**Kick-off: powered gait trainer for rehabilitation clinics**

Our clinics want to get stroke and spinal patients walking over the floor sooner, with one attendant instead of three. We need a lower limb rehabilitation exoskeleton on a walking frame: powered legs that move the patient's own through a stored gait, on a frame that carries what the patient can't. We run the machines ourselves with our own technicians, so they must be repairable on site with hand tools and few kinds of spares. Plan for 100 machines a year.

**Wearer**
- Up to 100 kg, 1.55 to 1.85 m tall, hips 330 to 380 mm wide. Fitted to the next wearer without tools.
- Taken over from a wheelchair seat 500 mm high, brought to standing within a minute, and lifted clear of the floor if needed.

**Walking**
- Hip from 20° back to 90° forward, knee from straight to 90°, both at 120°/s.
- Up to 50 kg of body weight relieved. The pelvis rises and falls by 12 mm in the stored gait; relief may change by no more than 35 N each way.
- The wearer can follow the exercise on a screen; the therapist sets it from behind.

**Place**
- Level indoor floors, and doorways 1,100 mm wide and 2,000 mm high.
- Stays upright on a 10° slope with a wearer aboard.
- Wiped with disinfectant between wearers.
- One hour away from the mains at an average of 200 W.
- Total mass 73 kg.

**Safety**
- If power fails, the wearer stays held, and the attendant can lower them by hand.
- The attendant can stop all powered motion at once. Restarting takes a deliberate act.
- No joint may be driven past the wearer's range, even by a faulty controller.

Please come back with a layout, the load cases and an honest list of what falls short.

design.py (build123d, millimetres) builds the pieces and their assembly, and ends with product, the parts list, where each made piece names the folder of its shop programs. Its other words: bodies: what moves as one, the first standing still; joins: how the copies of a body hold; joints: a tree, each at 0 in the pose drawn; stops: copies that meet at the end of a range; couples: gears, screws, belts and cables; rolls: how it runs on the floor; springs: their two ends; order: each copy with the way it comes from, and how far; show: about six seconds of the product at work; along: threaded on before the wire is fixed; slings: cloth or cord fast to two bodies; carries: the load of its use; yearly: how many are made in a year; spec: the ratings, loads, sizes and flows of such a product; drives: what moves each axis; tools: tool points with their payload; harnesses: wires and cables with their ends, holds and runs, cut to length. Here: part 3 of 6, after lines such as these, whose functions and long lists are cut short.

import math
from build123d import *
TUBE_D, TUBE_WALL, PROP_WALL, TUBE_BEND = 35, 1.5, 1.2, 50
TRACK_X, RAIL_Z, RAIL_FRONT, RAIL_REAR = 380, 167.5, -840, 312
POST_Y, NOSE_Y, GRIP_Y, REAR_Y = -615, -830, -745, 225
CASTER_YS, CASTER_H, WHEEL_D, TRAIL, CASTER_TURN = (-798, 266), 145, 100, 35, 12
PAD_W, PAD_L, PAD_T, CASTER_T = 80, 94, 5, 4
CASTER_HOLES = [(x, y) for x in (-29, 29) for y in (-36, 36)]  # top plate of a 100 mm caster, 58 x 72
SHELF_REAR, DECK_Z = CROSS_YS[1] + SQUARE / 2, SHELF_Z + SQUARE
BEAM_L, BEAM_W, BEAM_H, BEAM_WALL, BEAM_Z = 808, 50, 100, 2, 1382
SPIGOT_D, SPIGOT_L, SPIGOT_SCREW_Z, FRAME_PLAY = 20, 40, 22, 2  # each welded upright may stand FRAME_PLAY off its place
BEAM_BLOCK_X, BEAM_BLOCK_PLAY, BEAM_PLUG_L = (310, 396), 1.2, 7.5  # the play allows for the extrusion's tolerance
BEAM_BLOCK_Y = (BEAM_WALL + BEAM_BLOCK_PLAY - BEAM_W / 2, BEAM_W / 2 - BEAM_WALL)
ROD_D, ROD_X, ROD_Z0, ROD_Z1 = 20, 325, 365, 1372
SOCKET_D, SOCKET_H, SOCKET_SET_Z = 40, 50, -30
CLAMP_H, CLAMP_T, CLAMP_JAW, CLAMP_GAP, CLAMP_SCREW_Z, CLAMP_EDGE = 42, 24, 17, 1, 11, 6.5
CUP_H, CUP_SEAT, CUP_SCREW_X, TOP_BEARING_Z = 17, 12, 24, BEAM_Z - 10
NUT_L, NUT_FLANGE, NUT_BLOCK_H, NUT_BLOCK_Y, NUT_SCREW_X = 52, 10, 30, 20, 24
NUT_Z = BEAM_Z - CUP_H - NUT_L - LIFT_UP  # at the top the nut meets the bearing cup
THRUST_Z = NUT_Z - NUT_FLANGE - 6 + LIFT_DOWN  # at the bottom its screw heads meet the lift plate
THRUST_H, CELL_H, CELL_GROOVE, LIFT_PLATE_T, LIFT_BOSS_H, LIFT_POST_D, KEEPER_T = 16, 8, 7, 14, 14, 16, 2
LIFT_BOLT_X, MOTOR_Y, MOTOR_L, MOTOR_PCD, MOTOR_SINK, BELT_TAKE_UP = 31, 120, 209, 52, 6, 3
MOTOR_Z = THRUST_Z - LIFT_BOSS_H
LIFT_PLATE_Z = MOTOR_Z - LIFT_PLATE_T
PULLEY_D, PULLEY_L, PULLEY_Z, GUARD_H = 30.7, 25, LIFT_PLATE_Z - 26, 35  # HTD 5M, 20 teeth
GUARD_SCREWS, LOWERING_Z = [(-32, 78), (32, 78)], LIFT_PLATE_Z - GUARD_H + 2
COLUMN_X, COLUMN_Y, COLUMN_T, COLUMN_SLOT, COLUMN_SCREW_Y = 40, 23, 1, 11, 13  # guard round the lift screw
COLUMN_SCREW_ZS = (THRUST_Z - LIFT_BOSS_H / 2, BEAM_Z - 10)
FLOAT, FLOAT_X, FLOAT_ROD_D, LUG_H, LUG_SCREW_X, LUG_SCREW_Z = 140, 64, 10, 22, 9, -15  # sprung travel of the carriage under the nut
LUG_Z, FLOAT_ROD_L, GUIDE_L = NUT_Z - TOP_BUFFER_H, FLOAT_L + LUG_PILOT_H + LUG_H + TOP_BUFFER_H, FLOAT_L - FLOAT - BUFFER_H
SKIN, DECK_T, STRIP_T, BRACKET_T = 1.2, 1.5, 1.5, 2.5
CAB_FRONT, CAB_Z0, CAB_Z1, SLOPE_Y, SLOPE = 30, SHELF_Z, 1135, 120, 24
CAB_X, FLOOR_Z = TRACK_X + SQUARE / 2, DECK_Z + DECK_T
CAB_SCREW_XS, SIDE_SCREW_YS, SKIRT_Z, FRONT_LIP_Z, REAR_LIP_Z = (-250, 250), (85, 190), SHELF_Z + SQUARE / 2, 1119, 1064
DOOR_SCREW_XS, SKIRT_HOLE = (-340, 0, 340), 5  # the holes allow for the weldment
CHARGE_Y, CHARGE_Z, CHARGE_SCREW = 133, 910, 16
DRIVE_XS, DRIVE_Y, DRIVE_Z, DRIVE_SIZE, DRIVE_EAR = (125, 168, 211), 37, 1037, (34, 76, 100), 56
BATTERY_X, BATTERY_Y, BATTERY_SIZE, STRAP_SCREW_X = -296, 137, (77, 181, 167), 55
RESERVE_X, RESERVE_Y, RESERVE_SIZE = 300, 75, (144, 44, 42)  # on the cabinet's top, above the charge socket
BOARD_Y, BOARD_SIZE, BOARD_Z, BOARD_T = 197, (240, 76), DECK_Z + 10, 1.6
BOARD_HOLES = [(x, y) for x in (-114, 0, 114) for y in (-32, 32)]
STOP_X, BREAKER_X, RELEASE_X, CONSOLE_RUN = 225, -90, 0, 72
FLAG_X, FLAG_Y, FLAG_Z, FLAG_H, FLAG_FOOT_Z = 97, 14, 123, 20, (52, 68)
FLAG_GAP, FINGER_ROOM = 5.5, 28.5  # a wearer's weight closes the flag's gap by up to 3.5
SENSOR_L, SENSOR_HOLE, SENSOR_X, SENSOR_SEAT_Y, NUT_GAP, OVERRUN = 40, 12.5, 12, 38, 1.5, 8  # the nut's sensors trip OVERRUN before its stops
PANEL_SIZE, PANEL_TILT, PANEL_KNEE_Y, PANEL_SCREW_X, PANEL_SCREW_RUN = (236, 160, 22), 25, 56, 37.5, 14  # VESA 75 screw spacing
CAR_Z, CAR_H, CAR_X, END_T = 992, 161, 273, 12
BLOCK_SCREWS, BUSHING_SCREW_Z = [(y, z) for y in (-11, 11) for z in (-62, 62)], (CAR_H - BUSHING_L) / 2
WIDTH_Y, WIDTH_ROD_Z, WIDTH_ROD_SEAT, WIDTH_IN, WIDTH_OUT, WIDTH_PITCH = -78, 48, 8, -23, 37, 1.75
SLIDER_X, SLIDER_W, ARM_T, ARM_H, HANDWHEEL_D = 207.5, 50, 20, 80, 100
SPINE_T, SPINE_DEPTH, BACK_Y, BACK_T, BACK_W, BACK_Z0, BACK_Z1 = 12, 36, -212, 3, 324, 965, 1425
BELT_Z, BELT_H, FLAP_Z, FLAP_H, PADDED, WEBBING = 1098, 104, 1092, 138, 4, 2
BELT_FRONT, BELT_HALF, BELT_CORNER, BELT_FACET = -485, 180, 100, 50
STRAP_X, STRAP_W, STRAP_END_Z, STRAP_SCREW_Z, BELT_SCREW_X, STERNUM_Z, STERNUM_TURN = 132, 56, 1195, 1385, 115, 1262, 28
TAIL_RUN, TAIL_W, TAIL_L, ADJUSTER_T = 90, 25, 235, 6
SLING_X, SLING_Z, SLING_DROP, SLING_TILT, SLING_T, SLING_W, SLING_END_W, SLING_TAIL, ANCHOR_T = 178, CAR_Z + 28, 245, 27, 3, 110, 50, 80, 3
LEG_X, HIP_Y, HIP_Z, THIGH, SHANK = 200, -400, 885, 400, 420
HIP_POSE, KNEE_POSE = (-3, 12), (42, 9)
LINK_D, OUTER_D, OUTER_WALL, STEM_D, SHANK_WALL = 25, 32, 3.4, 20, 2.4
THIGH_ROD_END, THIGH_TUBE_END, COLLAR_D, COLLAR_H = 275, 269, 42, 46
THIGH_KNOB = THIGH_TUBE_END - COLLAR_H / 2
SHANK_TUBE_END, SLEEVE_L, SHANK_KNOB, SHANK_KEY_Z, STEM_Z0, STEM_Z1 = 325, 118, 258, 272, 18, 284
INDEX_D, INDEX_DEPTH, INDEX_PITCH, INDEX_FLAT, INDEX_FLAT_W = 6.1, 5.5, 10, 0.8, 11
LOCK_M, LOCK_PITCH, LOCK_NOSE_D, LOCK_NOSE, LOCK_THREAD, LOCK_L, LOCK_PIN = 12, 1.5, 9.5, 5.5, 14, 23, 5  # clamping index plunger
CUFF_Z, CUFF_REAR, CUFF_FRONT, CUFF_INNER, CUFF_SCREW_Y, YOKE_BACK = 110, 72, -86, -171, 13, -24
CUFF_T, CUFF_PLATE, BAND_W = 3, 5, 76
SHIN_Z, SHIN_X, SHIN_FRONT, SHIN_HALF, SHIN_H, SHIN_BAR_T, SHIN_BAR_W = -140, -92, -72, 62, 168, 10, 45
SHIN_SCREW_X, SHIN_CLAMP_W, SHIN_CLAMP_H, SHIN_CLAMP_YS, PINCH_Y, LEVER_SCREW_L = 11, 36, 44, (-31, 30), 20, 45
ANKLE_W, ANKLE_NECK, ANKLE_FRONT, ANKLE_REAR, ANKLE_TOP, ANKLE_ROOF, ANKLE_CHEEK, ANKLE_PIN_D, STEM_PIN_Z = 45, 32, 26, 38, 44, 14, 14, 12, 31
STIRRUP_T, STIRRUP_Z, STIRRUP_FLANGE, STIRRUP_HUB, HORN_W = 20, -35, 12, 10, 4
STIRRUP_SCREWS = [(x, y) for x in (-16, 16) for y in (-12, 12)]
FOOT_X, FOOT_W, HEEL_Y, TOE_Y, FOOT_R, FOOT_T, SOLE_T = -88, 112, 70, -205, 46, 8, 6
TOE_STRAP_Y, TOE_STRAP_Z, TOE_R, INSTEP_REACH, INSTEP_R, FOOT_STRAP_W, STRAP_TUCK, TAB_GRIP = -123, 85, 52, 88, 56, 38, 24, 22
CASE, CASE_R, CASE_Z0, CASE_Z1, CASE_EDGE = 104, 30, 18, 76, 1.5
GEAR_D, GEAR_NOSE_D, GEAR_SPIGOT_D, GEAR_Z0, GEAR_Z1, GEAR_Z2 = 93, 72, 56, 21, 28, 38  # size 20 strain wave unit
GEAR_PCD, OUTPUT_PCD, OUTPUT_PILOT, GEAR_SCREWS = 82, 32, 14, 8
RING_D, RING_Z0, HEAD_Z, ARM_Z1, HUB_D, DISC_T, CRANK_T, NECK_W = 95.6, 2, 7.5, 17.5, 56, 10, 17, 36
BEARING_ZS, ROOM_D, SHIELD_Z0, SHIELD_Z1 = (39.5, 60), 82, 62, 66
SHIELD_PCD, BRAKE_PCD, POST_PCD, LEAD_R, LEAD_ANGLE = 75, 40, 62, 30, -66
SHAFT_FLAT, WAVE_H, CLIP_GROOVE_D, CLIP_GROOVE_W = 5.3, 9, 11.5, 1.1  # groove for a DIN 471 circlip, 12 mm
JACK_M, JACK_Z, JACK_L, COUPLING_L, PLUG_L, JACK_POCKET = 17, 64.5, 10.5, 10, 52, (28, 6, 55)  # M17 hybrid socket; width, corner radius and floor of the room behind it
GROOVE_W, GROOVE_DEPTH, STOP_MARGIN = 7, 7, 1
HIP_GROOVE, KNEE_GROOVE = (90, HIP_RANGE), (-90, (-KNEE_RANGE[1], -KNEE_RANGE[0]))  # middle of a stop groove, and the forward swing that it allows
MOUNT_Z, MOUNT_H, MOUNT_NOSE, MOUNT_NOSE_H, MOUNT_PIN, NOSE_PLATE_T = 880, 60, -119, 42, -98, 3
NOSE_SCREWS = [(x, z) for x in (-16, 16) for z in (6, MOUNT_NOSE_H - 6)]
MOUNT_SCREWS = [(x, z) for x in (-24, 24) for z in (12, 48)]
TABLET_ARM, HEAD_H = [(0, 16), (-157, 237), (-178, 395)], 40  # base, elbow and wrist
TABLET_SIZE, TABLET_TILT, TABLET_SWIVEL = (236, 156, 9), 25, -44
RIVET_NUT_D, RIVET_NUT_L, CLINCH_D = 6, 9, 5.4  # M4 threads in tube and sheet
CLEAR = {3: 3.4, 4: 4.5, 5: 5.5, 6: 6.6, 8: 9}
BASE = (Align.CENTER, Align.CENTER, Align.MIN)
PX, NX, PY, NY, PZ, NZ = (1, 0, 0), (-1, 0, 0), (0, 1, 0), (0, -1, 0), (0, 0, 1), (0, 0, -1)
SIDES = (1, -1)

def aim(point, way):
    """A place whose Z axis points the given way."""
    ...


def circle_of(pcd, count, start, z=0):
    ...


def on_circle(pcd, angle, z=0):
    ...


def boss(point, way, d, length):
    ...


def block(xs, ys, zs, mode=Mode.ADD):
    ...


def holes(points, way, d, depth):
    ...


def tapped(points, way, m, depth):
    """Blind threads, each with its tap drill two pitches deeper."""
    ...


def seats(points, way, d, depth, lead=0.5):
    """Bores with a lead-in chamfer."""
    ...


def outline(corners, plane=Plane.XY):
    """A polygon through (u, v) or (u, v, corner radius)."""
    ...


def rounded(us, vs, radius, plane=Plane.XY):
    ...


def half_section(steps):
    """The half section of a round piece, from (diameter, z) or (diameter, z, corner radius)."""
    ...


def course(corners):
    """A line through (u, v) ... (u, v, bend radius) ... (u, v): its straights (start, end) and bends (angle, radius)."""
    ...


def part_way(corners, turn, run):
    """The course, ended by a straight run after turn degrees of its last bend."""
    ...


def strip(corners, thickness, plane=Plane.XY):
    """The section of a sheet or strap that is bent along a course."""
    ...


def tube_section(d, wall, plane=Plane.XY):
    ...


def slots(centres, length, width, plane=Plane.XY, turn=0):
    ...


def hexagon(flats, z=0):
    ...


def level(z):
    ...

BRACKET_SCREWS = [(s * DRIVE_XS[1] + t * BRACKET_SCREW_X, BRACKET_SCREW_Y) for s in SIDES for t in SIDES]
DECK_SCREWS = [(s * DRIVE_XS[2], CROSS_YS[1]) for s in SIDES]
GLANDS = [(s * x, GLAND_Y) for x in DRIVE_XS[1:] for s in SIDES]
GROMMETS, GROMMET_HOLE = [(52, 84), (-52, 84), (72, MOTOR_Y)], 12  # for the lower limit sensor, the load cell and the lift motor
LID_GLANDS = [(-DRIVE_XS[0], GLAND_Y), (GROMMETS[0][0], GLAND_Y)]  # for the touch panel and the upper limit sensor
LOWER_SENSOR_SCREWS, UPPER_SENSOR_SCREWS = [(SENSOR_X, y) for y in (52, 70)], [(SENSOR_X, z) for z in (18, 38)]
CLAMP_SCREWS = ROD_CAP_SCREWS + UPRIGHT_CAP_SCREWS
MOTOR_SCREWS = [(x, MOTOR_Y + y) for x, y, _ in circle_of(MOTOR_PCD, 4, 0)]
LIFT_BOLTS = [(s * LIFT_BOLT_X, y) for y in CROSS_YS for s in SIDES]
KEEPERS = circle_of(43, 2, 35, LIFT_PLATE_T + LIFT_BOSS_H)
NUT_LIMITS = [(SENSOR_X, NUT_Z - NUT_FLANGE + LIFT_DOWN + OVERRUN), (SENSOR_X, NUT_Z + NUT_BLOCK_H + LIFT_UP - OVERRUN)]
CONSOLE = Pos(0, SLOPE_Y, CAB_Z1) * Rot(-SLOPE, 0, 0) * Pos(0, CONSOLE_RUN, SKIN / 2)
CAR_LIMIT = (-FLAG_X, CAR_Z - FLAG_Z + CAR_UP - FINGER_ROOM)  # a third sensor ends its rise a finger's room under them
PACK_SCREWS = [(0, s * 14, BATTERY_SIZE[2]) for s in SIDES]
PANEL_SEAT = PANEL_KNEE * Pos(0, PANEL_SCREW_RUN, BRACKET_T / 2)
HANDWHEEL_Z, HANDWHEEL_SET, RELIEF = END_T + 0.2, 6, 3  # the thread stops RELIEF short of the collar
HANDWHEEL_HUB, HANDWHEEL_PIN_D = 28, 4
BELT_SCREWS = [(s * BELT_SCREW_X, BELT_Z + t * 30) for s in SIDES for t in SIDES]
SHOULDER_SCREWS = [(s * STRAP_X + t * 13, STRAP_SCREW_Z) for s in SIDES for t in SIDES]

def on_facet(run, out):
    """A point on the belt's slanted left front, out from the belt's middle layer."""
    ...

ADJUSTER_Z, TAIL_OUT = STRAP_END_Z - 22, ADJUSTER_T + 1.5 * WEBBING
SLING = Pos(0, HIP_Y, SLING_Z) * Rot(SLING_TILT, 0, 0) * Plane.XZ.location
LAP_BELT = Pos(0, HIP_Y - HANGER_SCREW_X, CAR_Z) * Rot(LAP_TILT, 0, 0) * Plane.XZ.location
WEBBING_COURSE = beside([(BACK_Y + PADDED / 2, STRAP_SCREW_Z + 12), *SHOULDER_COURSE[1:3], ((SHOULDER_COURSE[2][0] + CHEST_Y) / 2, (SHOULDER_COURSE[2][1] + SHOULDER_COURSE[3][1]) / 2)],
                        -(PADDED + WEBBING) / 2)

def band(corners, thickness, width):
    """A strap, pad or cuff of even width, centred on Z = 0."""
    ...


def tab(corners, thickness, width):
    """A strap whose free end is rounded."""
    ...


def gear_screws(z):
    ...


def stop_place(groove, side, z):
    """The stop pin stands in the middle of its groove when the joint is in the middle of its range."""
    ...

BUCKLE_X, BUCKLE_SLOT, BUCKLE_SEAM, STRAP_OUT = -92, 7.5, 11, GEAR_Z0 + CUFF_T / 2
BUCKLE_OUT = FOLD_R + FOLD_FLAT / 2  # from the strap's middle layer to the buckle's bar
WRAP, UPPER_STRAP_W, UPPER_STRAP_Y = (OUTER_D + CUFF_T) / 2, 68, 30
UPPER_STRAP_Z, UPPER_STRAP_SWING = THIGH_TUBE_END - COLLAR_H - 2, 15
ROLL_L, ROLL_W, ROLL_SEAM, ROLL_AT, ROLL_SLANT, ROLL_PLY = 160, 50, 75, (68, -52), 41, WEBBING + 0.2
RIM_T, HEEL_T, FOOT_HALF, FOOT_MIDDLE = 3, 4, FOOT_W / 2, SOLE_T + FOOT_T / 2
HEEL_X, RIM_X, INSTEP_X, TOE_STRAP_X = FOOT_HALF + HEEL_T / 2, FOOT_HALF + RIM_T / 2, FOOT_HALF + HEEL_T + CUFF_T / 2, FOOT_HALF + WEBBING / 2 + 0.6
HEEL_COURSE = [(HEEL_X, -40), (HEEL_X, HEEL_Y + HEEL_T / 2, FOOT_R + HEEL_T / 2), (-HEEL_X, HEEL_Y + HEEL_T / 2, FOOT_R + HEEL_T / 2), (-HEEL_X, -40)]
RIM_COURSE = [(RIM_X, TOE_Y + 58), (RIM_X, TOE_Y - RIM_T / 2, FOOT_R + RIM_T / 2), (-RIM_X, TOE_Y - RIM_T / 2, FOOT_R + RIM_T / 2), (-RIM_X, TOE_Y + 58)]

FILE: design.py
# Each foot strap has two halves: the outer one lies on the shoe, and the inner one is pulled down over it onto hook-and-loop tape
INSTEP_COURSE = part_way([(INSTEP_X, 15), (INSTEP_X, CUFF_T - INSTEP_REACH, INSTEP_R - CUFF_T), (CUFF_T - INSTEP_X, CUFF_T - INSTEP_REACH, INSTEP_R - CUFF_T), (CUFF_T - INSTEP_X, 15)], 55, 3)
INSTEP_TAB_COURSE = part_way([(-INSTEP_X, 15), (-INSTEP_X, -INSTEP_REACH, INSTEP_R), (INSTEP_X + CUFF_T, -INSTEP_REACH, INSTEP_R), (INSTEP_X + CUFF_T, 15)], 35, TAB_GRIP)
TOE_TUCK = [(FOOT_HALF - STRAP_TUCK, SOLE_T - WEBBING / 2), (TOE_STRAP_X, SOLE_T - WEBBING / 2, 1.5 * WEBBING)]
TOE_STRAP_COURSE = part_way([*TOE_TUCK, (TOE_STRAP_X, TOE_STRAP_Z - WEBBING, TOE_R - WEBBING), (WEBBING - TOE_STRAP_X, TOE_STRAP_Z - WEBBING, TOE_R - WEBBING), (WEBBING - TOE_STRAP_X, 0)], 55, 3)
TOE_TAB_COURSE = part_way([*((-c[0], *c[1:]) for c in TOE_TUCK), (-TOE_STRAP_X, TOE_STRAP_Z, TOE_R), (TOE_STRAP_X + WEBBING, TOE_STRAP_Z, TOE_R), (TOE_STRAP_X + WEBBING, 0)], 55, TAB_GRIP)
TOE_SCREWS = [(s * (FOOT_HALF - 11), TOE_STRAP_Y + t * 9) for s in SIDES for t in SIDES]
HEEL_SCREWS = [aim(Vector(s * (FOOT_HALF - FOOT_R), HEEL_Y - FOOT_R) + Vector(out) * FOOT_R, out)
               for s in SIDES for angle in (15, 75) for out in [on_circle(2, 90 - s * angle)]]


def make_foot_plate():
    tab = ANKLE_W / 2 + 1 - FOOT_X
    with BuildPart() as piece:
        extrude(rounded((-FOOT_HALF, FOOT_HALF), (TOE_Y, HEEL_Y), FOOT_R), FOOT_T / 2, both=True)
        extrude(outline([(0, -55), (FOOT_HALF, -55), (tab, -19, 4), (tab, 20, 4), (0, 20)]), FOOT_T / 2, both=True)
        for ys in ((-185, -128), (-114, -45)):
            extrude(rounded((-32, 26), ys, 16), FOOT_T, both=True, mode=Mode.SUBTRACT)
        holes([(x - FOOT_X, y, -FOOT_T) for x, y in STIRRUP_SCREWS], PZ, CLEAR[6], 2 * FOOT_T)
        holes([(x, y, -FOOT_T) for x, y in TOE_SCREWS], PZ, 4, 2 * FOOT_T)
        for place in HEEL_SCREWS:
            tapped([place.position], -place.z_axis.direction, 4, 10)
    return piece.part


def make_sole():
    """Notched for the ends of the toe strap."""
    with BuildPart() as piece:
        extrude(rounded((-FOOT_HALF, FOOT_HALF), (TOE_Y, HEEL_Y), FOOT_R), SOLE_T)
        for s in SIDES:
            extrude(rounded((s * (FOOT_HALF - STRAP_TUCK - 2), s * FOOT_W), [TOE_STRAP_Y + t * (FOOT_STRAP_W / 2 + 1) for t in SIDES], 3), SOLE_T, mode=Mode.SUBTRACT)
    return piece.part


def make_insole():
    with BuildPart() as piece:
        extrude(rounded((1 - FOOT_HALF, FOOT_HALF - 1), (TOE_Y + 1, HEEL_Y - 1), FOOT_R - 1), 1)
    return piece.part


def make_heel_cup():
    with BuildPart() as piece:
        extrude(strip(HEEL_COURSE, HEEL_T), 105, dir=PZ)
        extrude(outline([(23, 1), (90, 1), (90, 105), (-40, 105, 12), (-40, 45, 20), (0, 16, 10), (23, 16)], Plane.YZ), FOOT_W, both=True, mode=Mode.INTERSECT)
        for place in HEEL_SCREWS:
            holes([(Pos(0, 0, FOOT_MIDDLE) * place * Pos(0, 0, -1)).position], place.z_axis.direction, CLEAR[4], 2 * HEEL_T)
    return piece.part


def make_toe_rim():
    """A bumper flush with the plate's top, so that a long shoe may overhang it."""
    return band(RIM_COURSE, RIM_T, FOOT_T + SOLE_T - 2)


def make_instep_strap():
    return band(INSTEP_COURSE, CUFF_T, FOOT_STRAP_W)


def make_instep_tab():
    return tab(INSTEP_TAB_COURSE, CUFF_T, FOOT_STRAP_W)


def toe_half(strap):
    """Its end is folded under the plate and screwed."""
    with BuildPart() as piece:
        add(strap)
        holes([(x, 0, y - TOE_STRAP_Y) for x, y in TOE_SCREWS], PY, CLEAR[4], SOLE_T)
    return piece.part


def make_toe_strap():
    return toe_half(band(TOE_STRAP_COURSE, WEBBING, FOOT_STRAP_W))


def make_toe_tab():
    return toe_half(tab(TOE_TAB_COURSE, WEBBING, FOOT_STRAP_W))


# ======== Tablet mount, clamped round the right handrail

def make_tablet_mount():
    with BuildPart() as piece:
        extrude(outline([(-31, -0.5), (-31, -24, 3), (-22, -33, 9), (-22, MOUNT_NOSE, 1), (22, MOUNT_NOSE, 1), (22, -33, 9), (31, -24, 3), (31, -0.5)]), MOUNT_H)
        block((-31, 31), (MOUNT_NOSE, -40), (MOUNT_NOSE_H, MOUNT_H), Mode.SUBTRACT)
        holes([(0, 0, 0)], PZ, TUBE_D, MOUNT_H)
        extrude(rounded((-17, 17), (-86, -24), 9), MOUNT_NOSE_H - 8, mode=Mode.SUBTRACT)
        seats([(0, MOUNT_PIN, MOUNT_NOSE_H)], NZ, 12, MOUNT_NOSE_H)
        holes([(0, MOUNT_NOSE, MOUNT_NOSE_H / 2)], PY, 6, MOUNT_PIN - MOUNT_NOSE)
        tapped([(x, -0.5, z) for x, z in MOUNT_SCREWS], NY, 5, 14)
        tapped([(x, MOUNT_NOSE, z) for x, z in NOSE_SCREWS], PY, 3, 8)
    return piece.part


def make_nose_plate():
    with BuildPart() as piece:
        extrude(rounded((-22, 22), (0, MOUNT_NOSE_H), 2), NOSE_PLATE_T)
        holes([(x, z, 0) for x, z in NOSE_SCREWS], PZ, CLEAR[3], NOSE_PLATE_T)
        holes([(0, MOUNT_NOSE_H / 2, 0)], PZ, CLEAR[6], NOSE_PLATE_T)
    return piece.part


def make_mount_cap():
    with BuildPart() as piece:
        extrude(outline([(-31, 0.5), (31, 0.5), (31, 23, 2), (-31, 23, 2)]), MOUNT_H)
        holes([(0, 0, 0)], PZ, TUBE_D, MOUNT_H)
        holes([(x, 0, z) for x, z in MOUNT_SCREWS], PY, CLEAR[5], 23)
    return piece.part


# ======== Bought parts, to their catalogue sizes

HEADS = {"ISO4762": {3: (5.5, 3), 4: (7, 4), 5: (8.5, 5), 6: (10, 6), 8: (13, 8)},
         "ISO7380": {3: (5.7, 1.65), 4: (7.6, 2.2), 5: (9.5, 2.75), 6: (10.5, 3.3), 8: (14, 4.4)}}


def fastener(name):
    """A screw or dowel pin by its standard's name."""
    kind, size = name.split()
    d, length = (int(v) for v in size.lstrip("M").split("x"))
    with BuildPart() as piece:
        boss((0, 0, 0), PZ if kind == "ISO2338" else NZ, d, length)
        across, high = HEADS.get(kind, {}).get(d, (0, 0))
        if kind == "ISO4762":
            boss((0, 0, 0), PZ, across, high)
        elif kind == "ISO7380":
            revolve(half_section([(0, 0), (across, 0), (across, 0.15 * high), (0.85 * across, 0.55 * high), (0.5 * across, high), (0, high)]), Axis.Z)
        elif kind == "ISO10642":
            revolve(half_section([(0, 0), (2.24 * d, 0), (d, -0.62 * d), (0, -0.62 * d)]), Axis.Z)
        if kind != "ISO2338":
            extrude(hexagon(0.8 * d if kind == "ISO4762" else 0.55 * d, high), -0.4 * d, mode=Mode.SUBTRACT)
    return piece.part


def ring(d, bore, height, z=0):
    """A bush, washer, bearing ring, magnet or shaft."""
    with BuildPart() as piece:
        boss((0, 0, z), PZ, d, height)
        if bore:
            holes([(0, 0, z)], PZ, bore, height)
    return piece.part


def turned(steps):
    with BuildPart() as piece:
        revolve(half_section(steps), Axis.Z)
    return piece.part


def nut(m, flats, height):
    with BuildPart() as piece:
        extrude(hexagon(flats), height)
        holes([(0, 0, 0)], PZ, m, height)
    return piece.part


def make_lock_nut():
    with BuildPart() as piece:
        add(nut(5, 8, 4.7))
        revolve(half_section([(5, 4.7), (7.5, 4.7), (7.5, 5.6), (6.4, 6.2), (5, 6.2)]), Axis.Z)
    return piece.part


def make_clinch_nut():
    return turned([(4, -0.9), (CLINCH_D, -0.9), (CLINCH_D, 0), (7.9, 0), (7.9, 2), (4, 2)])


def make_rivet_nut():
    return ring(RIVET_NUT_D, 4, RIVET_NUT_L, -RIVET_NUT_L)


def standoff(length):
    with BuildPart() as piece:
        extrude(hexagon(5), length)
        boss((0, 0, 0), NZ, 3, 4 if length > 10 else 6)
        holes([(0, 0, length)], NZ, 3, 5.5)
    return piece.part


def flatted_ring(d, z, height):
    """A disc whose bore matches the rotor shaft's flat."""
    with BuildPart() as piece:
        extrude(tube_section(d, d / 2 - 6, level(z)), height)
        block((-5, 5), (SHAFT_FLAT + 0.02, 7), (z, z + height))
    return piece.part


def make_circlip():
    with BuildPart() as piece:
        extrude(tube_section(CLIP_GROOVE_D + 4, 2), 1)
        block((-1, 1), (0, CLIP_GROOVE_D), (0, 1), Mode.SUBTRACT)
    return piece.part


def make_knee_pad():
    return ring(80, 0, 6)


def make_caster_plate():
    with BuildPart() as piece:
        extrude(rounded((2 - PAD_W / 2, PAD_W / 2 - 2), (2 - PAD_L / 2, PAD_L / 2 - 2), 8), -CASTER_T)
        revolve(half_section([(0, -CASTER_T), (58, -CASTER_T), (58, -10), (16, -10), (16, -20.2), (26, -20.2), (26, -23), (0, -23)]), Axis.Z)
        holes([(x, y, 0) for x, y in CASTER_HOLES], NZ, CLEAR[6], CASTER_T)
    return piece.part


AXLE_Z = WHEEL_D / 2 - CASTER_H


def make_caster_fork(brake=False):
    with BuildPart() as piece:
        extrude(outline([(-26, -19), (TRAIL - 14, AXLE_Z - 12, 10), (TRAIL + 14, AXLE_Z - 12, 10), (TRAIL - 3, -19)], Plane.YZ), 21, both=True)
        block((-18, 18), (-40, 70), (-120, -20.1), Mode.SUBTRACT)
        boss((0, 0, -20.1), PZ, 64, 10)
        holes([(0, 0, 0)], NZ, 16.1, 25)
        boss((-21, TRAIL, AXLE_Z), PX, 10, 42)
        for s in SIDES:
            boss((s * 21, TRAIL, AXLE_Z), (s, 0, 0), 14, 3)
        if brake:
            extrude(outline([(30, -20), (30, -16), (62, -22), (96, -36), (95, -40), (60, -26)], Plane.YZ), 15, both=True)
    return piece.part


def make_caster_wheel():
    return turned([(10.1, -17.9), (26, -17.9), (30, -9), (68, -9), (74, -16), (WHEEL_D, -16, 9), (WHEEL_D, 16, 9), (74, 16), (68, 9), (30, 9), (26, 17.9), (10.1, 17.9)])


def make_rail_plug():
    bore = TUBE_D - 2 * TUBE_WALL
    return turned([(0, 1.5), (bore, 1.5), (bore + 1.5, 0), (bore + 0.08, 0), (bore + 0.08, -11), (bore - 1, -12), (bore - 4, -12), (bore - 4, -1), (0, -1)])


def make_beam_plug():
    with BuildPart() as piece:
        block((0, 3), (-BEAM_W / 2, BEAM_W / 2), (0, BEAM_H))
        chamfer(piece.faces().sort_by(Axis.X)[-1].edges(), 1.5)
        block((-BEAM_PLUG_L, 0), (BEAM_WALL - BEAM_W / 2, BEAM_W / 2 - BEAM_WALL), (BEAM_WALL, BEAM_H - BEAM_WALL))
    return piece.part


LIFT_SCREW_END = PULLEY_Z + 0.5 - THRUST_Z


def make_lift_screw():
    top = TOP_BEARING_Z - THRUST_Z
    with BuildPart() as piece:
        revolve(half_section([(0, LIFT_SCREW_END), (12, LIFT_SCREW_END), (12, 0), (16, 0), (16, 3), (20, 5), (20, top - 5), (16, top - 3), (16, top), (12, top),
                              (12, top + 8), (0, top + 8)]), Axis.Z)
        block((5, 7), (-6, 6), (LIFT_SCREW_END, LIFT_PLATE_Z - THRUST_Z), Mode.SUBTRACT)
        holes([(0, 0, LIFT_SCREW_END)], PZ, 6, 13)
    return piece.part


def make_lift_nut():
    with BuildPart() as piece:
        extrude(slots([(0, 0)], 64, 38), -NUT_FLANGE)
        boss((0, 0, 0), PZ, 31.95, NUT_L)
        holes([(0, 0, -NUT_FLANGE)], PZ, 20.1, NUT_FLANGE + NUT_L)
        holes([(s * NUT_SCREW_X, 0, 0) for s in SIDES], NZ, CLEAR[6], NUT_FLANGE)
    return piece.part


def make_float_rod():
    with BuildPart() as piece:
        boss((0, 0, 0), PZ, FLOAT_ROD_D, FLOAT_ROD_L)
        holes([(0, 0, 0)], PZ, 6, 18)
        holes([(0, 0, FLOAT_ROD_L)], NZ, 6, 18)
    return piece.part


def make_lift_motor():
    """Gearbox, brake, motor and encoder. With the brake's lever thrown, the wheel on the shaft lowers the wearer without power."""
    with BuildPart() as piece:
        revolve(half_section([(12.1, -3), (35.95, -3), (35.95, 0), (62, 0), (62, 72), (0, 72), (0, 30), (12.1, 30)]), Axis.Z)
        extrude(rounded((-30, 30), (-30, 30), 24, level(72)), 95)
        boss((0, 0, 167), PZ, 56, MOTOR_L - 167)
        holes(circle_of(MOTOR_PCD, 4, 0), PZ, 5, 11)
        boss((0, 0, 86), PY, 6, 85)
        boss((0, 75, 86), PY, 14, 25)
    return piece.part


def make_lift_motor_shaft():
    end = LOWERING_Z - 20 - MOTOR_Z
    with BuildPart() as piece:
        boss((0, 0, end), PZ, 12, 29.9 - end)
        block((5, 7), (-6, 6), (end, -LIFT_PLATE_T), Mode.SUBTRACT)
    return piece.part


def make_pulley():
    with BuildPart() as piece:
        revolve(half_section([(12, 0), (36, 0), (36, 1), (PULLEY_D, 1), (PULLEY_D, 17), (36, 17), (36, 18), (24, 18), (24, PULLEY_L), (12, PULLEY_L)]), Axis.Z)
        holes([(0, 0, 21.5)], PX, 4, 12)
    return piece.part


def make_lift_belt():
    with BuildPart() as piece:
        extrude(slots([(0, MOTOR_Y / 2)], MOTOR_Y + PULLEY_D + 3.4, PULLEY_D + 3.4, turn=90), 15)
        extrude(slots([(0, MOTOR_Y / 2)], MOTOR_Y + PULLEY_D, PULLEY_D, turn=90), 15, mode=Mode.SUBTRACT)
    return piece.part


def make_handwheel(pinned=False):
    with BuildPart() as piece:
        revolve(half_section([(12, 0), (HANDWHEEL_HUB, 0), (HANDWHEEL_HUB, 12), (HANDWHEEL_D, 12, 6), (HANDWHEEL_D, 32, 6), (HANDWHEEL_D - 26, 32, 5), (HANDWHEEL_D - 32, 19),
                              (34, 19), (28, 25), (0, 25), (0, 22.5), (12, 22.5)]), Axis.Z)
        if pinned:
            holes([(0, -HANDWHEEL_HUB / 2, HANDWHEEL_SET)], PY, HANDWHEEL_PIN_D, HANDWHEEL_HUB)
        else:
            holes([(0, 0, HANDWHEEL_SET)], PY, 5, HANDWHEEL_HUB / 2)
        extrude(slots([(0, -16)], 50, 13, level(24)), 9)  # the folded crank handle
    return piece.part


def knob(m, stud, d):
    """A star knob; Z = 0 is the tip of its stud or pin."""
    with BuildPart() as piece:
        with BuildSketch(level(stud + 5)):
            Circle(d / 2)
            with PolarLocations(0.6 * d, 6):
                Circle(0.18 * d, mode=Mode.SUBTRACT)
        extrude(amount=9)
        boss((0, 0, stud), PZ, m + 6, 5)
        boss((0, 0, 0), PZ, m, stud)
        chamfer(piece.edges().group_by(Axis.Z)[0], 0.5)
    return piece.part


def make_lock_screw():
    """The index plunger's threaded body; the pin's spring lies inside it."""
    end = LOCK_NOSE + LOCK_THREAD
    return turned([(6.04, 0), (LOCK_NOSE_D, 0), (LOCK_NOSE_D, LOCK_NOSE), (LOCK_M, LOCK_NOSE), (LOCK_M, end), (15, end), (15, LOCK_L), (6.04, LOCK_L)])


def parallel_key(size):
    """It stands on Y = 0, and lies along Z."""
    width, height, length = size
    with BuildPart() as piece:
        extrude(slots([(0, 0)], length, width, Plane.XZ, 90), height, dir=PY)
    return piece.part


def make_clamp_lever():
    with BuildPart() as piece:
        boss((0, 0, 0), NZ, 8, LEVER_SCREW_L)
        boss((0, 0, 0), PZ, 16, 24)
        extrude(slots([(0, -30)], 70, 11, level(16), 90), 7)
    return piece.part


def make_circular_spline():
    with BuildPart() as piece:
        revolve(half_section([(54, 1), (GEAR_NOSE_D - 0.03, 1), (GEAR_NOSE_D - 0.03, GEAR_Z0), (GEAR_D, GEAR_Z0), (GEAR_D, GEAR_Z1), (63.6, GEAR_Z1), (63.6, GEAR_Z1 - 1.15),
                              (59.4, GEAR_Z1 - 1.15), (59.4, GEAR_Z1), (GEAR_SPIGOT_D - 0.03, GEAR_Z1), (GEAR_SPIGOT_D - 0.03, GEAR_Z2), (51, GEAR_Z2), (51, 14.1), (54, 14.1)]), Axis.Z)
        holes(gear_screws(GEAR_Z0), PZ, CLEAR[5], GEAR_Z1 - GEAR_Z0)
    return piece.part


def make_flexspline():
    with BuildPart() as piece:
        revolve(half_section([(OUTPUT_PILOT, 0), (53.9, 0), (53.9, 14), (50.6, 14), (50.6, GEAR_Z2 - 1), (49.4, GEAR_Z2 - 1), (49.4, 14), (OUTPUT_PILOT, 14)]), Axis.Z)
        holes(circle_of(OUTPUT_PCD, GEAR_SCREWS, 0), PZ, 6, 12)
    return piece.part


def make_brake_body():
    z = SHIELD_Z1
    with BuildPart() as piece:
        revolve(half_section([(16, z), (48, z), (48, z + 14), (22, z + 14), (22, z + 12.7), (33, z + 12.7), (33, z + 9.3), (16, z + 9.3)]), Axis.Z)
        holes(circle_of(BRAKE_PCD, 3, 90, z), PZ, CLEAR[3], 14)
        holes(circle_of(BRAKE_PCD, 3, 90, z + 6), PZ, 6, 8)
    return piece.part


def make_cable_clip():
    """A P-clip; the cable runs along Y, 12 from the screw."""
    with BuildPart() as piece:
        block((-5, 12), (-5, 5), (0, 2))
        boss((12, -5, 5), PY, 9.9, 10)
        holes([(12, -5, 5)], PY, 7, 10)
        holes([(0, 0, 0)], PZ, CLEAR[4], 2)
    return piece.part


def make_tie_mount():
    """The leads run along X, over the bridge."""
    with BuildPart() as piece:
        extrude(rounded((-9.5, 9.5), (-9.5, 9.5), 2), 1.5)
        block((-5, 5), (-3, 3), (0, 4.6))
        block((-2, 2), (-3, 3), (1.5, 3.2), Mode.SUBTRACT)
    return piece.part


def buckle(length, width, webbing):
    """Both halves, closed; each end of the strap reaches 5 into it."""
    with BuildPart() as piece:
        extrude(rounded((-length / 2, length / 2), (-width / 2 - 4, width / 2 + 4), 4, Plane.XZ), 3.5, both=True)
        for s in SIDES:
            block((s * (length / 2 - 5), s * length / 2), (-webbing / 2, 4), (-width / 2 - 0.5, width / 2 + 0.5), Mode.SUBTRACT)
    return piece.part


def make_strap_buckle():
    """A loop with a sewing flange; the strap turns over its bar, which lies along Z, and the limb is on the +Y side."""
    half, slot = BUCKLE_OUT - CUFF_T / 2, BAND_W / 2 + 0.5
    with BuildPart() as piece:
        extrude(rounded((-BUCKLE_SLOT - BUCKLE_SEAM, CUFF_T), (-slot - 4, slot + 4), 3, Plane.XZ), half, both=True)
        block((-BUCKLE_SLOT, CUFF_T), (-half, half), (-slot, slot), Mode.SUBTRACT)
        block((-BUCKLE_SLOT - BUCKLE_SEAM, -BUCKLE_SLOT - 3), (-half, half - 2), (-slot, slot), Mode.SUBTRACT)
        extrude(slots([(0, 0)], 2 * half, 2 * CUFF_T, turn=90), slot, both=True)
    return piece.part


def make_strap_adjuster():
    """A ladder lock; the webbing turns over its lowest bar, whose top is Z = 0."""
    with BuildPart() as piece:
        extrude(rounded((-TAIL_W / 2 - 4, TAIL_W / 2 + 4), (-9, 32), 4, Plane.XZ.offset(WEBBING)), ADJUSTER_T)
        for zs in ((-0.8, 5), (10, 17)):
            block((-TAIL_W / 2 - 0.5, TAIL_W / 2 + 0.5), (0, -TAIL_OUT), zs, Mode.SUBTRACT)
    return piece.part


def make_sling_buckle():
    """A cam buckle on a cranked anchor plate; the origin lies on the bolt's axis, in the wearer's middle plane."""
    face = LEG_X + RING_Z0
    with BuildPart() as piece:
        extrude(strip([(face - ANCHOR_T / 2, 12), (face - ANCHOR_T / 2, -16, 5), (SLING_X + 3.5, -38, 5), (SLING_X + 3.5, -50)], ANCHOR_T), 12, both=True)
        extrude(rounded((-60, -42), (-SLING_END_W / 2 - 4, SLING_END_W / 2 + 4), 3, Plane.YZ.offset(SLING_X)), 5, both=True)
        block((SLING_X - SLING_T / 2 + 0.1, SLING_X + SLING_T / 2 - 0.1), (-60, -42), (-SLING_END_W / 2 - 0.5, SLING_END_W / 2 + 0.5), Mode.SUBTRACT)
        holes([(face, 0, 0)], NX, 8.4, ANCHOR_T)
    return piece.part

def make_joint_socket():
    return turned([(0, -JACK_L), (JACK_M, -JACK_L), (JACK_M, 0), (20, 0), (20, 2), (JACK_M, 2), (JACK_M, COUPLING_L), (14, COUPLING_L), (14, -2), (0, -2)])


def make_joint_plug():
    """Its coupling nut screws on the socket's nose."""
    return turned([(0, -2), (14, -2), (14, COUPLING_L), (JACK_M, COUPLING_L), (JACK_M, 3), (21, 3), (21, 16), (18, 17), (18, 36), (14, 40), (10, PLUG_L), (0, PLUG_L)])


def make_grommet():
    return turned([(7, -3), (GROMMET_HOLE - 1, -3), (GROMMET_HOLE + 1.5, 0), (GROMMET_HOLE, 0), (GROMMET_HOLE, DECK_T), (17, DECK_T), (17, DECK_T + 2.5), (7, DECK_T + 2.5)])


def make_drive_case():
    """The book-shaped case of a servo drive or of the gait controller; Y = 0 is its mounting face."""
    w, deep, h = DRIVE_SIZE
    with BuildPart() as piece:
        block((-w / 2, w / 2), (0, deep), (-h / 2, h / 2))
        block((-w / 2, w / 2), (0, 4), (-DRIVE_EAR - 6, DRIVE_EAR + 6))
        for k in range(6):
            block((w / 2 - 5, w / 2), (10 + 10 * k, 16 + 10 * k), (-h / 2, h / 2), Mode.SUBTRACT)
        holes([(0, 0, s * DRIVE_EAR) for s in SIDES], PY, CLEAR[4], 4)
    return piece.part


def make_battery():
    with BuildPart() as piece:
        Box(*BATTERY_SIZE, align=BASE)
        fillet(piece.edges(), 3)
        holes(PACK_SCREWS, NZ, 4, 9)
    return piece.part


def make_reserve_pack():
    """Plugged into the charge socket, it opens the leg brakes when the battery and the charger are dead."""
    with BuildPart() as piece:
        Box(*RESERVE_SIZE, align=BASE)
        fillet(piece.edges(), 3)
    return piece.part


def make_contact_block():
    with BuildPart() as piece:
        block((-15, 15), (-19, 19), (-SKIN - 42, -SKIN))
        holes([(0, 0, 0)], NZ, 22, 16)
    return piece.part


def make_breaker():
    with BuildPart() as piece:
        block((-22, 22), (-10, 10), (-SKIN - 40, -SKIN))
        boss((0, 0, -SKIN), PZ, 12, 10)
        boss((0, 0, 6), (0.18, 0, 1), 5, 16)
    return piece.part


def make_charge_socket():
    with BuildPart() as piece:
        extrude(slots([(0, 0)], 48, 26), 3)
        boss((0, 0, 0), NZ, 16.5, 20)
        holes([(0, 0, 3)], NZ, 13, 12)
        holes([(s * CHARGE_SCREW, 0, 0) for s in SIDES], PZ, CLEAR[3], 3)
    return piece.part


def screen(size):
    w, h, t = size
    with BuildPart() as piece:
        extrude(rounded((-w / 2, w / 2), (-h / 2, h / 2), 8), t)
        chamfer(piece.edges().group_by(Axis.Z)[0], 2)
        extrude(rounded((10 - w / 2, w / 2 - 10), (10 - h / 2, h / 2 - 10), 1, level(t)), -0.5, mode=Mode.SUBTRACT)
    return piece.part


def make_tablet():
    with BuildPart() as piece:
        add(screen(TABLET_SIZE))
        extrude(slots([(0, 26 - TABLET_SIZE[1] / 2)], 110, 4), 1, mode=Mode.SUBTRACT)
        holes([(s * 84, 10 - TABLET_SIZE[1] / 2, 0) for s in SIDES], PZ, 7, 1)
    return piece.part


AERIAL_AT = (PANEL_SIZE[0] / 2, -38, 11)


def make_touch_panel():
    with BuildPart() as piece:
        add(screen(PANEL_SIZE))
        holes([(s * PANEL_SCREW_X, 0, 0) for s in SIDES], PZ, 4, 8)
        holes([AERIAL_AT], NX, 6, 8)
    return piece.part


def make_aerial():
    with BuildPart() as piece:
        revolve(half_section([(0, -7), (11, -7), (11, 25), (7, 120, 2), (0, 120)]), Axis.Z)
        boss((0, 0, 0), NX, 9, 16)
        boss((0, 0, 0), NX, 6, 22)
    return piece.part


def make_tablet_arm():
    with BuildPart() as piece:
        boss((0, 0, 0), NZ, 11.95, 36)
        boss((0, 0, 0), PZ, 24, 14)
        for (y0, z0), (y1, z1), wide in zip(TABLET_ARM, TABLET_ARM[1:], (12, 8)):
            extrude(strip([(y0, z0), (y1, z1)], 14, Plane.YZ), wide, both=True)
        for (y, z), wide in zip(TABLET_ARM, (14, 16, 10)):
            boss((-wide, y, z), PX, 26, 2 * wide)
        pivot, across = Vector(0, *TABLET_ARM[2]) + Vector(0, 0, HEAD_H), Vector(PX).rotate(Axis.Z, TABLET_SWIVEL)
        boss(pivot, NZ, 13, HEAD_H)
        boss(pivot - across * 9, across, 22, 18)
        holes([pivot - across * 10], across, 8.05, 20)
    return piece.part


HOLDER_Z = 25


def make_tablet_holder():
    """Tilts about X on the arm's head; its jaws take the tablet's long edges."""
    h, t = TABLET_SIZE[1] / 2, TABLET_SIZE[2]
    with BuildPart() as piece:
        for s in SIDES:
            extrude(outline([(-11, -11, 10), (11, -11, 10), (14, HOLDER_Z - 4), (-14, HOLDER_Z - 4)], Plane.YZ.offset(s * 11.5)), 2.5, both=True)
        boss((-12, 0, 0), PX, 8, 24)
        block((-24, 24), (-4 - h, 4 + h), (HOLDER_Z - 6, HOLDER_Z + t + 2))
        block((-24, 24), (-h, h), (HOLDER_Z, HOLDER_Z + t), Mode.SUBTRACT)
        block((-24, 24), (4 - h, h - 4), (HOLDER_Z, HOLDER_Z + t + 2), Mode.SUBTRACT)
    return piece.part


# ======== Places. Lists of two run left, right; lists of four run left hip, right hip, left knee, right knee

HERE = [Pos(0, 0, 0)]
FLIPS = [Rot(0, 0, 0), Rot(0, 180, 0)]  # turns a left piece over for the right side
FACING_FRONT, FACING_LEFT = Plane.XZ.location, Plane.YZ.location
OUTBOARD = [Plane((0, 0, 0), x_dir=(0, s, 0), z_dir=(s, 0, 0)).location for s in SIDES]


def each(frames, *places):
    return [frame * place for frame in frames for place in places]


def paired(frames, places):
    return [frame * place for frame, place in zip(frames, places)]


def aimed(frames, points, way):
    return each(frames, *[aim(p, way) for p in points])


def copies(piece, places):
    return [place * piece for place in places]


TRACKS = [Pos(s * TRACK_X, 0, 0) for s in SIDES]
CASTERS = each(TRACKS, Pos(0, CASTER_YS[0], CASTER_H)) + each(TRACKS, Pos(0, CASTER_YS[1], CASTER_H))
FORKS = each(CASTERS, Rot(0, 0, CASTER_TURN))
WHEELS = aimed(FORKS, [(0, TRAIL, AXLE_Z)], PX)
RODS = [Pos(s * ROD_X, 0, 0) for s in SIDES]
BEAM_ENDS = [Pos(0, 0, BEAM_Z), Pos(0, 0, BEAM_Z) * Rot(0, 0, 180)]
BEAM_WASHERS = aimed(TRACKS, [(0, BEAM_W / 2, BEAM_Z + SPIGOT_SCREW_Z)], PY)
ROD_CLAMPS = paired(each(RODS, Pos(0, 0, ROD_Z0 + CLAMP_H / 2)), FLIPS)
PULLEYS = [Pos(0, y, PULLEY_Z) for y in (0, MOTOR_Y)]
LOWERING_WHEEL = Plane((0, MOTOR_Y, LOWERING_Z), x_dir=PY, z_dir=NZ).location
LUGS = [Pos(s * FLOAT_X, 0, LUG_Z) for s in SIDES]
FLOAT_SEATS = [Pos(s * FLOAT_X, 0, NUT_Z - FLOAT_ROD_L) for s in SIDES]
CARRIAGE = [Pos(0, 0, CAR_Z) * flip for flip in FLIPS]
END_PLATES = each(CARRIAGE, FACING_LEFT * Pos(0, 0, CAR_X))
WIDTH_AXES = each(END_PLATES, Pos(WIDTH_Y, 0, 0))
SLIDERS = each(CARRIAGE, FACING_LEFT * Pos(WIDTH_Y, 0, SLIDER_X))
HIP_PLATES = each(CARRIAGE, FACING_LEFT * Pos(0, 0, SLIDER_X + ARM_T / 2))
HIPS = [Pos(s * LEG_X, HIP_Y, HIP_Z) for s in SIDES]
THIGHS = paired(HIPS, [Rot(-a, 0, 0) for a in HIP_POSE])
KNEES = each(THIGHS, Pos(0, 0, -THIGH))
SHANKS = paired(KNEES, [Rot(a, 0, 0) for a in KNEE_POSE])
ANKLES = each(SHANKS, Pos(0, 0, -SHANK))
SOLES = paired(ANKLES, [Pos(s * FOOT_X, 0, STIRRUP_Z - FOOT_T - SOLE_T) for s in SIDES])
RINGS = paired(HIPS + KNEES, OUTBOARD * 2)
MODULES = paired(RINGS, [Rot(0, 0, a) for a in (-90, 90, 0, 0)])
CRANKS = paired(THIGHS + SHANKS, OUTBOARD * 2)
JACKS = aimed(MODULES, [(0, CASE / 2, JACK_Z)], PY)
COLLARS = paired(each(KNEES, Pos(0, 0, THIGH_KNOB)), FLIPS)
CLIPS = paired(KNEES, [Plane((s * COLLAR_D / 2, 0, THIGH_KNOB), x_dir=NZ, z_dir=(s, 0, 0)).location for s in SIDES])
KNOBS = aimed(KNEES, [(0, INDEX_FLAT - LINK_D / 2, THIGH_KNOB)], NY) + aimed(SHANKS, [(0, STEM_D / 2 - INDEX_FLAT, -SHANK_KNOB)], PY)
SHANK_FRONTS = each(SHANKS, Rot(0, 0, 180))
HEEL_WASHERS = each(SOLES, *[Pos(0, 0, FOOT_MIDDLE) * place * Pos(0, 0, HEEL_T - 0.2) for place in HEEL_SCREWS])
TOE_WASHERS = aimed(SOLES, [(x, y, SOLE_T - WEBBING) for x, y in TOE_SCREWS], NZ)
STOP_PINS = paired(RINGS, [Pos(stop_place(groove, s, 1 - GROOVE_DEPTH)) for groove in (HIP_GROOVE, KNEE_GROOVE) for s in SIDES])
CUFFS = paired(each(KNEES, Pos(0, 0, CUFF_Z)), FLIPS)
SHINS = paired(each(SHANKS, Pos(0, 0, SHIN_Z)), FLIPS)
DRIVES = [Pos(x, DRIVE_Y, DRIVE_Z) for x in (*(x for x, _ in GLANDS), DRIVE_XS[0], -DRIVE_XS[0])]  # four joints, lift, controller
GLAND_SEATS = aimed(HERE, [(x, y, DECK_Z) for x, y in GLANDS], NZ) + [Pos(*LID_GLANDS[0], CAB_Z1 + SKIN / 2)]
SENSOR_GLAND = Pos(*LID_GLANDS[1], CAB_Z1 + SKIN / 2)
STOP_BUTTONS = [CONSOLE * Pos(s * STOP_X, 0, 0) for s in SIDES]
BREAKER, RELEASE = (CONSOLE * Pos(x, 0, 0) for x in (BREAKER_X, RELEASE_X))
LIMIT_SEATS = aimed(HERE, [*((x, SENSOR_SEAT_Y, z) for x, z in NUT_LIMITS), (CAR_LIMIT[0], CAB_FRONT, CAR_LIMIT[1])], PY)  # nut down, nut up, carriage up
SENSORS = each(LIMIT_SEATS[:2], Pos(0, 0, NUT_BLOCK_Y + NUT_GAP - SENSOR_SEAT_Y)) + each(LIMIT_SEATS[2:], Pos(0, 0, FLAG_Y + FLAG_GAP - CAB_FRONT))
CHARGE_SEAT = Pos(CAB_X + SKIN, CHARGE_Y, CHARGE_Z) * FACING_LEFT
TIE_MOUNTS = [Pos(170, 200, FLOOR_Z), Pos(285, CHARGE_Y + 20, FLOOR_Z), Pos(20, CAB_FRONT, 1085) * Rot(-90, 0, 0)]
BEAM_TOP = Pos(0, 0, BEAM_Z + BEAM_H)
PANEL = BEAM_TOP * PANEL_SEAT
MOUNT = Pos(-TRACK_X, GRIP_Y, MOUNT_Z)
ARM_FOOT = MOUNT * Pos(0, MOUNT_PIN, MOUNT_NOSE_H)
ARM_HEAD = ARM_FOOT * Pos(0, *TABLET_ARM[2]) * Pos(0, 0, HEAD_H) * Rot(0, 0, TABLET_SWIVEL) * Rot(TABLET_TILT - 90, 0, 0)
BACK_FACE = BACK_Y - BACK_T
ADJUSTERS = [Pos(s * on_facet(TAIL_RUN, PADDED / 2)[0], on_facet(TAIL_RUN, PADDED / 2)[1], ADJUSTER_Z) * Rot(0, 0, s * BELT_FACET) for s in SIDES]
SLING_ANCHORS = [frame * flip for flip in FLIPS for frame in (SLING, LAP_BELT)]
SHOULDERS = [Pos(s * STRAP_X, 0, 0) for s in SIDES]
SHOULDER_RUN = [Vector(0, p.X, p.Y) for p in course(WEBBING_COURSE)[0][1]]
SHOULDER_LOCKS = each(SHOULDERS, Plane(SHOULDER_RUN[0], x_dir=PX, z_dir=SHOULDER_RUN[0] - SHOULDER_RUN[1]).location * Pos(0, WEBBING / 2, -32))
UPPER_SEATS = paired(KNEES, [Pos(0, 0, UPPER_STRAP_Z) * Rot(0, 0, -s * UPPER_STRAP_SWING) for s in SIDES])
UPPER_BUCKLES = paired(UPPER_SEATS, [Plane((-s * (WRAP + BUCKLE_OUT), UPPER_STRAP_Y + BUCKLE_SLOT, -UPPER_STRAP_W / 2), x_dir=PY, z_dir=(0, 0, -s)).location for s in SIDES])
ROLLS = paired(UPPER_SEATS, [Pos(s * (WRAP - (CUFF_T + WEBBING) / 2), *ROLL_AT) * Rot(-ROLL_SLANT, 0, 0) * Plane((0, 0, 0), x_dir=PY, z_dir=(0, 0, s)).location for s in SIDES])
INSTEPS, TOES = (paired(each(SOLES, place), FLIPS) for place in (Pos(0, 0, 66) * Rot(-25, 0, 0), Pos(0, TOE_STRAP_Y, 0) * FACING_FRONT))
VEST_WASHERS = aimed(HERE, [(x, BACK_FACE - PADDED, z) for x, z in BELT_SCREWS], NY) + aimed(HERE, [(x, BACK_Y + PADDED, z) for x, z in SHOULDER_SCREWS], PY)
KEEPER_WASHERS = aimed([Pos(0, 0, LIFT_PLATE_Z)], KEEPERS, PZ)
SIDE_NUTS = [aim((s * CAB_X, y, SKIRT_Z), (s, 0, 0)) for s in SIDES for y in SIDE_SCREW_YS]
FRONT_NUTS = aimed(HERE, [(x, CAB_FRONT, SKIRT_Z) for x in CAB_SCREW_XS], NY)
DOOR_NUTS = aimed(HERE, [(x, SHELF_REAR, SKIRT_Z) for x in DOOR_SCREW_XS], PY)
BRACKET_NUTS, DECK_NUTS = (aimed(HERE, [(x, y, DECK_Z) for x, y in screws], PZ) for screws in (BRACKET_SCREWS, DECK_SCREWS))
CUP_NUTS = aimed(HERE, [(s * CUP_SCREW_X, 0, BEAM_Z) for s in SIDES], NZ)
SENSOR_BRACKET_NUTS = aimed(HERE, [(x, BEAM_W / 2, BEAM_Z + z) for x, z in UPPER_SENSOR_SCREWS], PY)
PANEL_NUTS = aimed([BEAM_TOP], [(s * PANEL_SCREW_X, 0, 0) for s in SIDES], PZ)
LID_NUTS = aimed(HERE, [(x, CAB_FRONT + SKIN, FRONT_LIP_Z) for x in CAB_SCREW_XS], PY) + aimed(HERE, [(x, SHELF_REAR - SKIN, REAR_LIP_Z) for x in DOOR_SCREW_XS], NY)
DRIVE_NUTS = [aimed(DRIVES[k::2], [(0, -BRACKET_T, s * DRIVE_EAR) for s in SIDES], NY) for k in range(2)]
STRAP_NUTS = aimed(HERE, [(BATTERY_X + s * STRAP_SCREW_X, BATTERY_Y, DECK_Z) for s in SIDES], NZ)
RIVET_NUTS = {"Bearer-1": SIDE_NUTS[:2], "Bearer-2": SIDE_NUTS[2:], "Front crossmember-1": FRONT_NUTS + BRACKET_NUTS,
              "Rear crossmember-1": DOOR_NUTS + DECK_NUTS, "Top beam-1": CUP_NUTS + PANEL_NUTS + SENSOR_BRACKET_NUTS}
CLINCH_NUTS = {"Cabinet top-1": LID_NUTS, "Drive bracket-1": DRIVE_NUTS[0], "Drive bracket-2": DRIVE_NUTS[1], "Deck-1": STRAP_NUTS}

# Screws in the casters, lift, carriage and legs go in with medium threadlocker
FASTENERS = {
    "Caster screw": ("ISO4762 M6x10", aimed(CASTERS, [(x, y, -CASTER_T) for x, y in CASTER_HOLES], NZ)),
    "Beam screw": ("ISO7380 M8x40", each(BEAM_WASHERS, Pos(0, 0, 4))),
    "Socket screw": ("ISO7380 M5x30", aimed(RODS, [(0, BEAM_BLOCK_Y[0], BEAM_Z + SPIGOT_SCREW_Z)], NY)),
    "Rod set screw": ("ISO4026 M6x10", aimed(RODS, [(0, SOCKET_D / 2, BEAM_Z + SOCKET_SET_Z)], PY)),
    "Rod clamp screw": ("ISO7380 M5x30", aimed(ROD_CLAMPS, [(x, -CLAMP_JAW, z) for x, z in CLAMP_SCREWS], NY)),
    "Cup screw": ("ISO4762 M4x25", each(CUP_NUTS, Pos(0, 0, CUP_H))),
    "Keeper screw": ("ISO7380 M5x10", each(KEEPER_WASHERS, Pos(0, 0, KEEPER_T))),
    "Pulley end screw": ("ISO7380 M6x12", aimed(PULLEYS[:1], [(0, 0, -1.6)], NZ)),
    "Lift plate bolt": ("ISO7380 M8x55", aimed(HERE, [(x, y, FLOOR_Z) for x, y in LIFT_BOLTS], PZ)),
    "Lift post screw": ("ISO7380 M8x30", aimed(HERE, [(x, y, LIFT_PLATE_Z) for x, y in LIFT_BOLTS], NZ)),
    "Lift motor screw": ("ISO4762 M5x16", aimed(HERE, [(x, y, LIFT_PLATE_Z + MOTOR_SINK) for x, y in MOTOR_SCREWS], NZ)),
    "Lowering set screw": ("ISO4026 M5x8", aimed([LOWERING_WHEEL], [(0, 13, HANDWHEEL_SET)], PY)),
    "Screw guard screw": ("ISO7380 M4x8", [aim((s * (COLUMN_X + COLUMN_T), t * COLUMN_SCREW_Y, z), (s, 0, 0)) for s in SIDES for t in SIDES for z in COLUMN_SCREW_ZS]),
    "Sensor bracket screw": ("ISO7380 M4x12", each(SENSOR_BRACKET_NUTS, Pos(0, 0, BRACKET_T))),
    "Lower bracket screw": ("ISO7380 M4x10", aimed(HERE, [(x, y, MOTOR_Z + BRACKET_T) for x, y in LOWER_SENSOR_SCREWS], PZ)),
    "Pulley set screw": ("ISO4026 M4x6", aimed(PULLEYS, [(11, 0, 21.5)], PX)),
    "Guard screw": ("ISO7380 M4x10", aimed(HERE, [(x, y, LIFT_PLATE_Z - 3) for x, y in GUARD_SCREWS], NZ)),
    "Side skirt screw": ("ISO7380 M4x10", each(SIDE_NUTS, Pos(0, 0, SKIN))),
    "Front screw": ("ISO7380 M4x10", each(FRONT_NUTS, Pos(0, 0, SKIN))),
    "Door screw": ("ISO7380 M4x10", each(DOOR_NUTS, Pos(0, 0, SKIN))),
    "Lid screw": ("ISO7380 M4x6", aimed(LID_NUTS, [(0, 0, -2 * SKIN)], NZ)),
    "Deck screw": ("ISO7380 M4x12", each(DECK_NUTS, Pos(0, 0, DECK_T))),
    "Drive bracket screw": ("ISO7380 M4x12", each(BRACKET_NUTS, Pos(0, 0, DECK_T + BRACKET_T))),
    "Battery screw": ("ISO7380 M4x6", aimed(STRAP_NUTS, [(0, 0, -DECK_T - STRIP_T)], NZ)),
    "Pack screw": ("ISO7380 M4x10", aimed([Pos(BATTERY_X, BATTERY_Y, FLOOR_Z + STRIP_T)], PACK_SCREWS, PZ)),
    "Drive screw": ("ISO7380 M4x10", aimed(DRIVES, [(0, 4, s * DRIVE_EAR) for s in SIDES], PY)),
    "Board screw": ("ISO7380 M3x6", aimed(HERE, [(x, BOARD_Y + y, BOARD_Z + BOARD_T) for x, y in BOARD_HOLES], PZ)),
    "Charge screw": ("ISO7380 M3x8", aimed([CHARGE_SEAT], [(s * CHARGE_SCREW, 0, 3) for s in SIDES], PZ)),
    "Panel screw": ("ISO7380 M4x8", aimed([PANEL], [(s * PANEL_SCREW_X, 0, -BRACKET_T) for s in SIDES], NZ)),
    "Panel bracket screw": ("ISO7380 M4x12", each(PANEL_NUTS, Pos(0, 0, BRACKET_T))),
    "Bush block screw": ("ISO4762 M8x25", aimed(END_PLATES, [(y, z, 0) for y, z in BLOCK_SCREWS], NZ)),
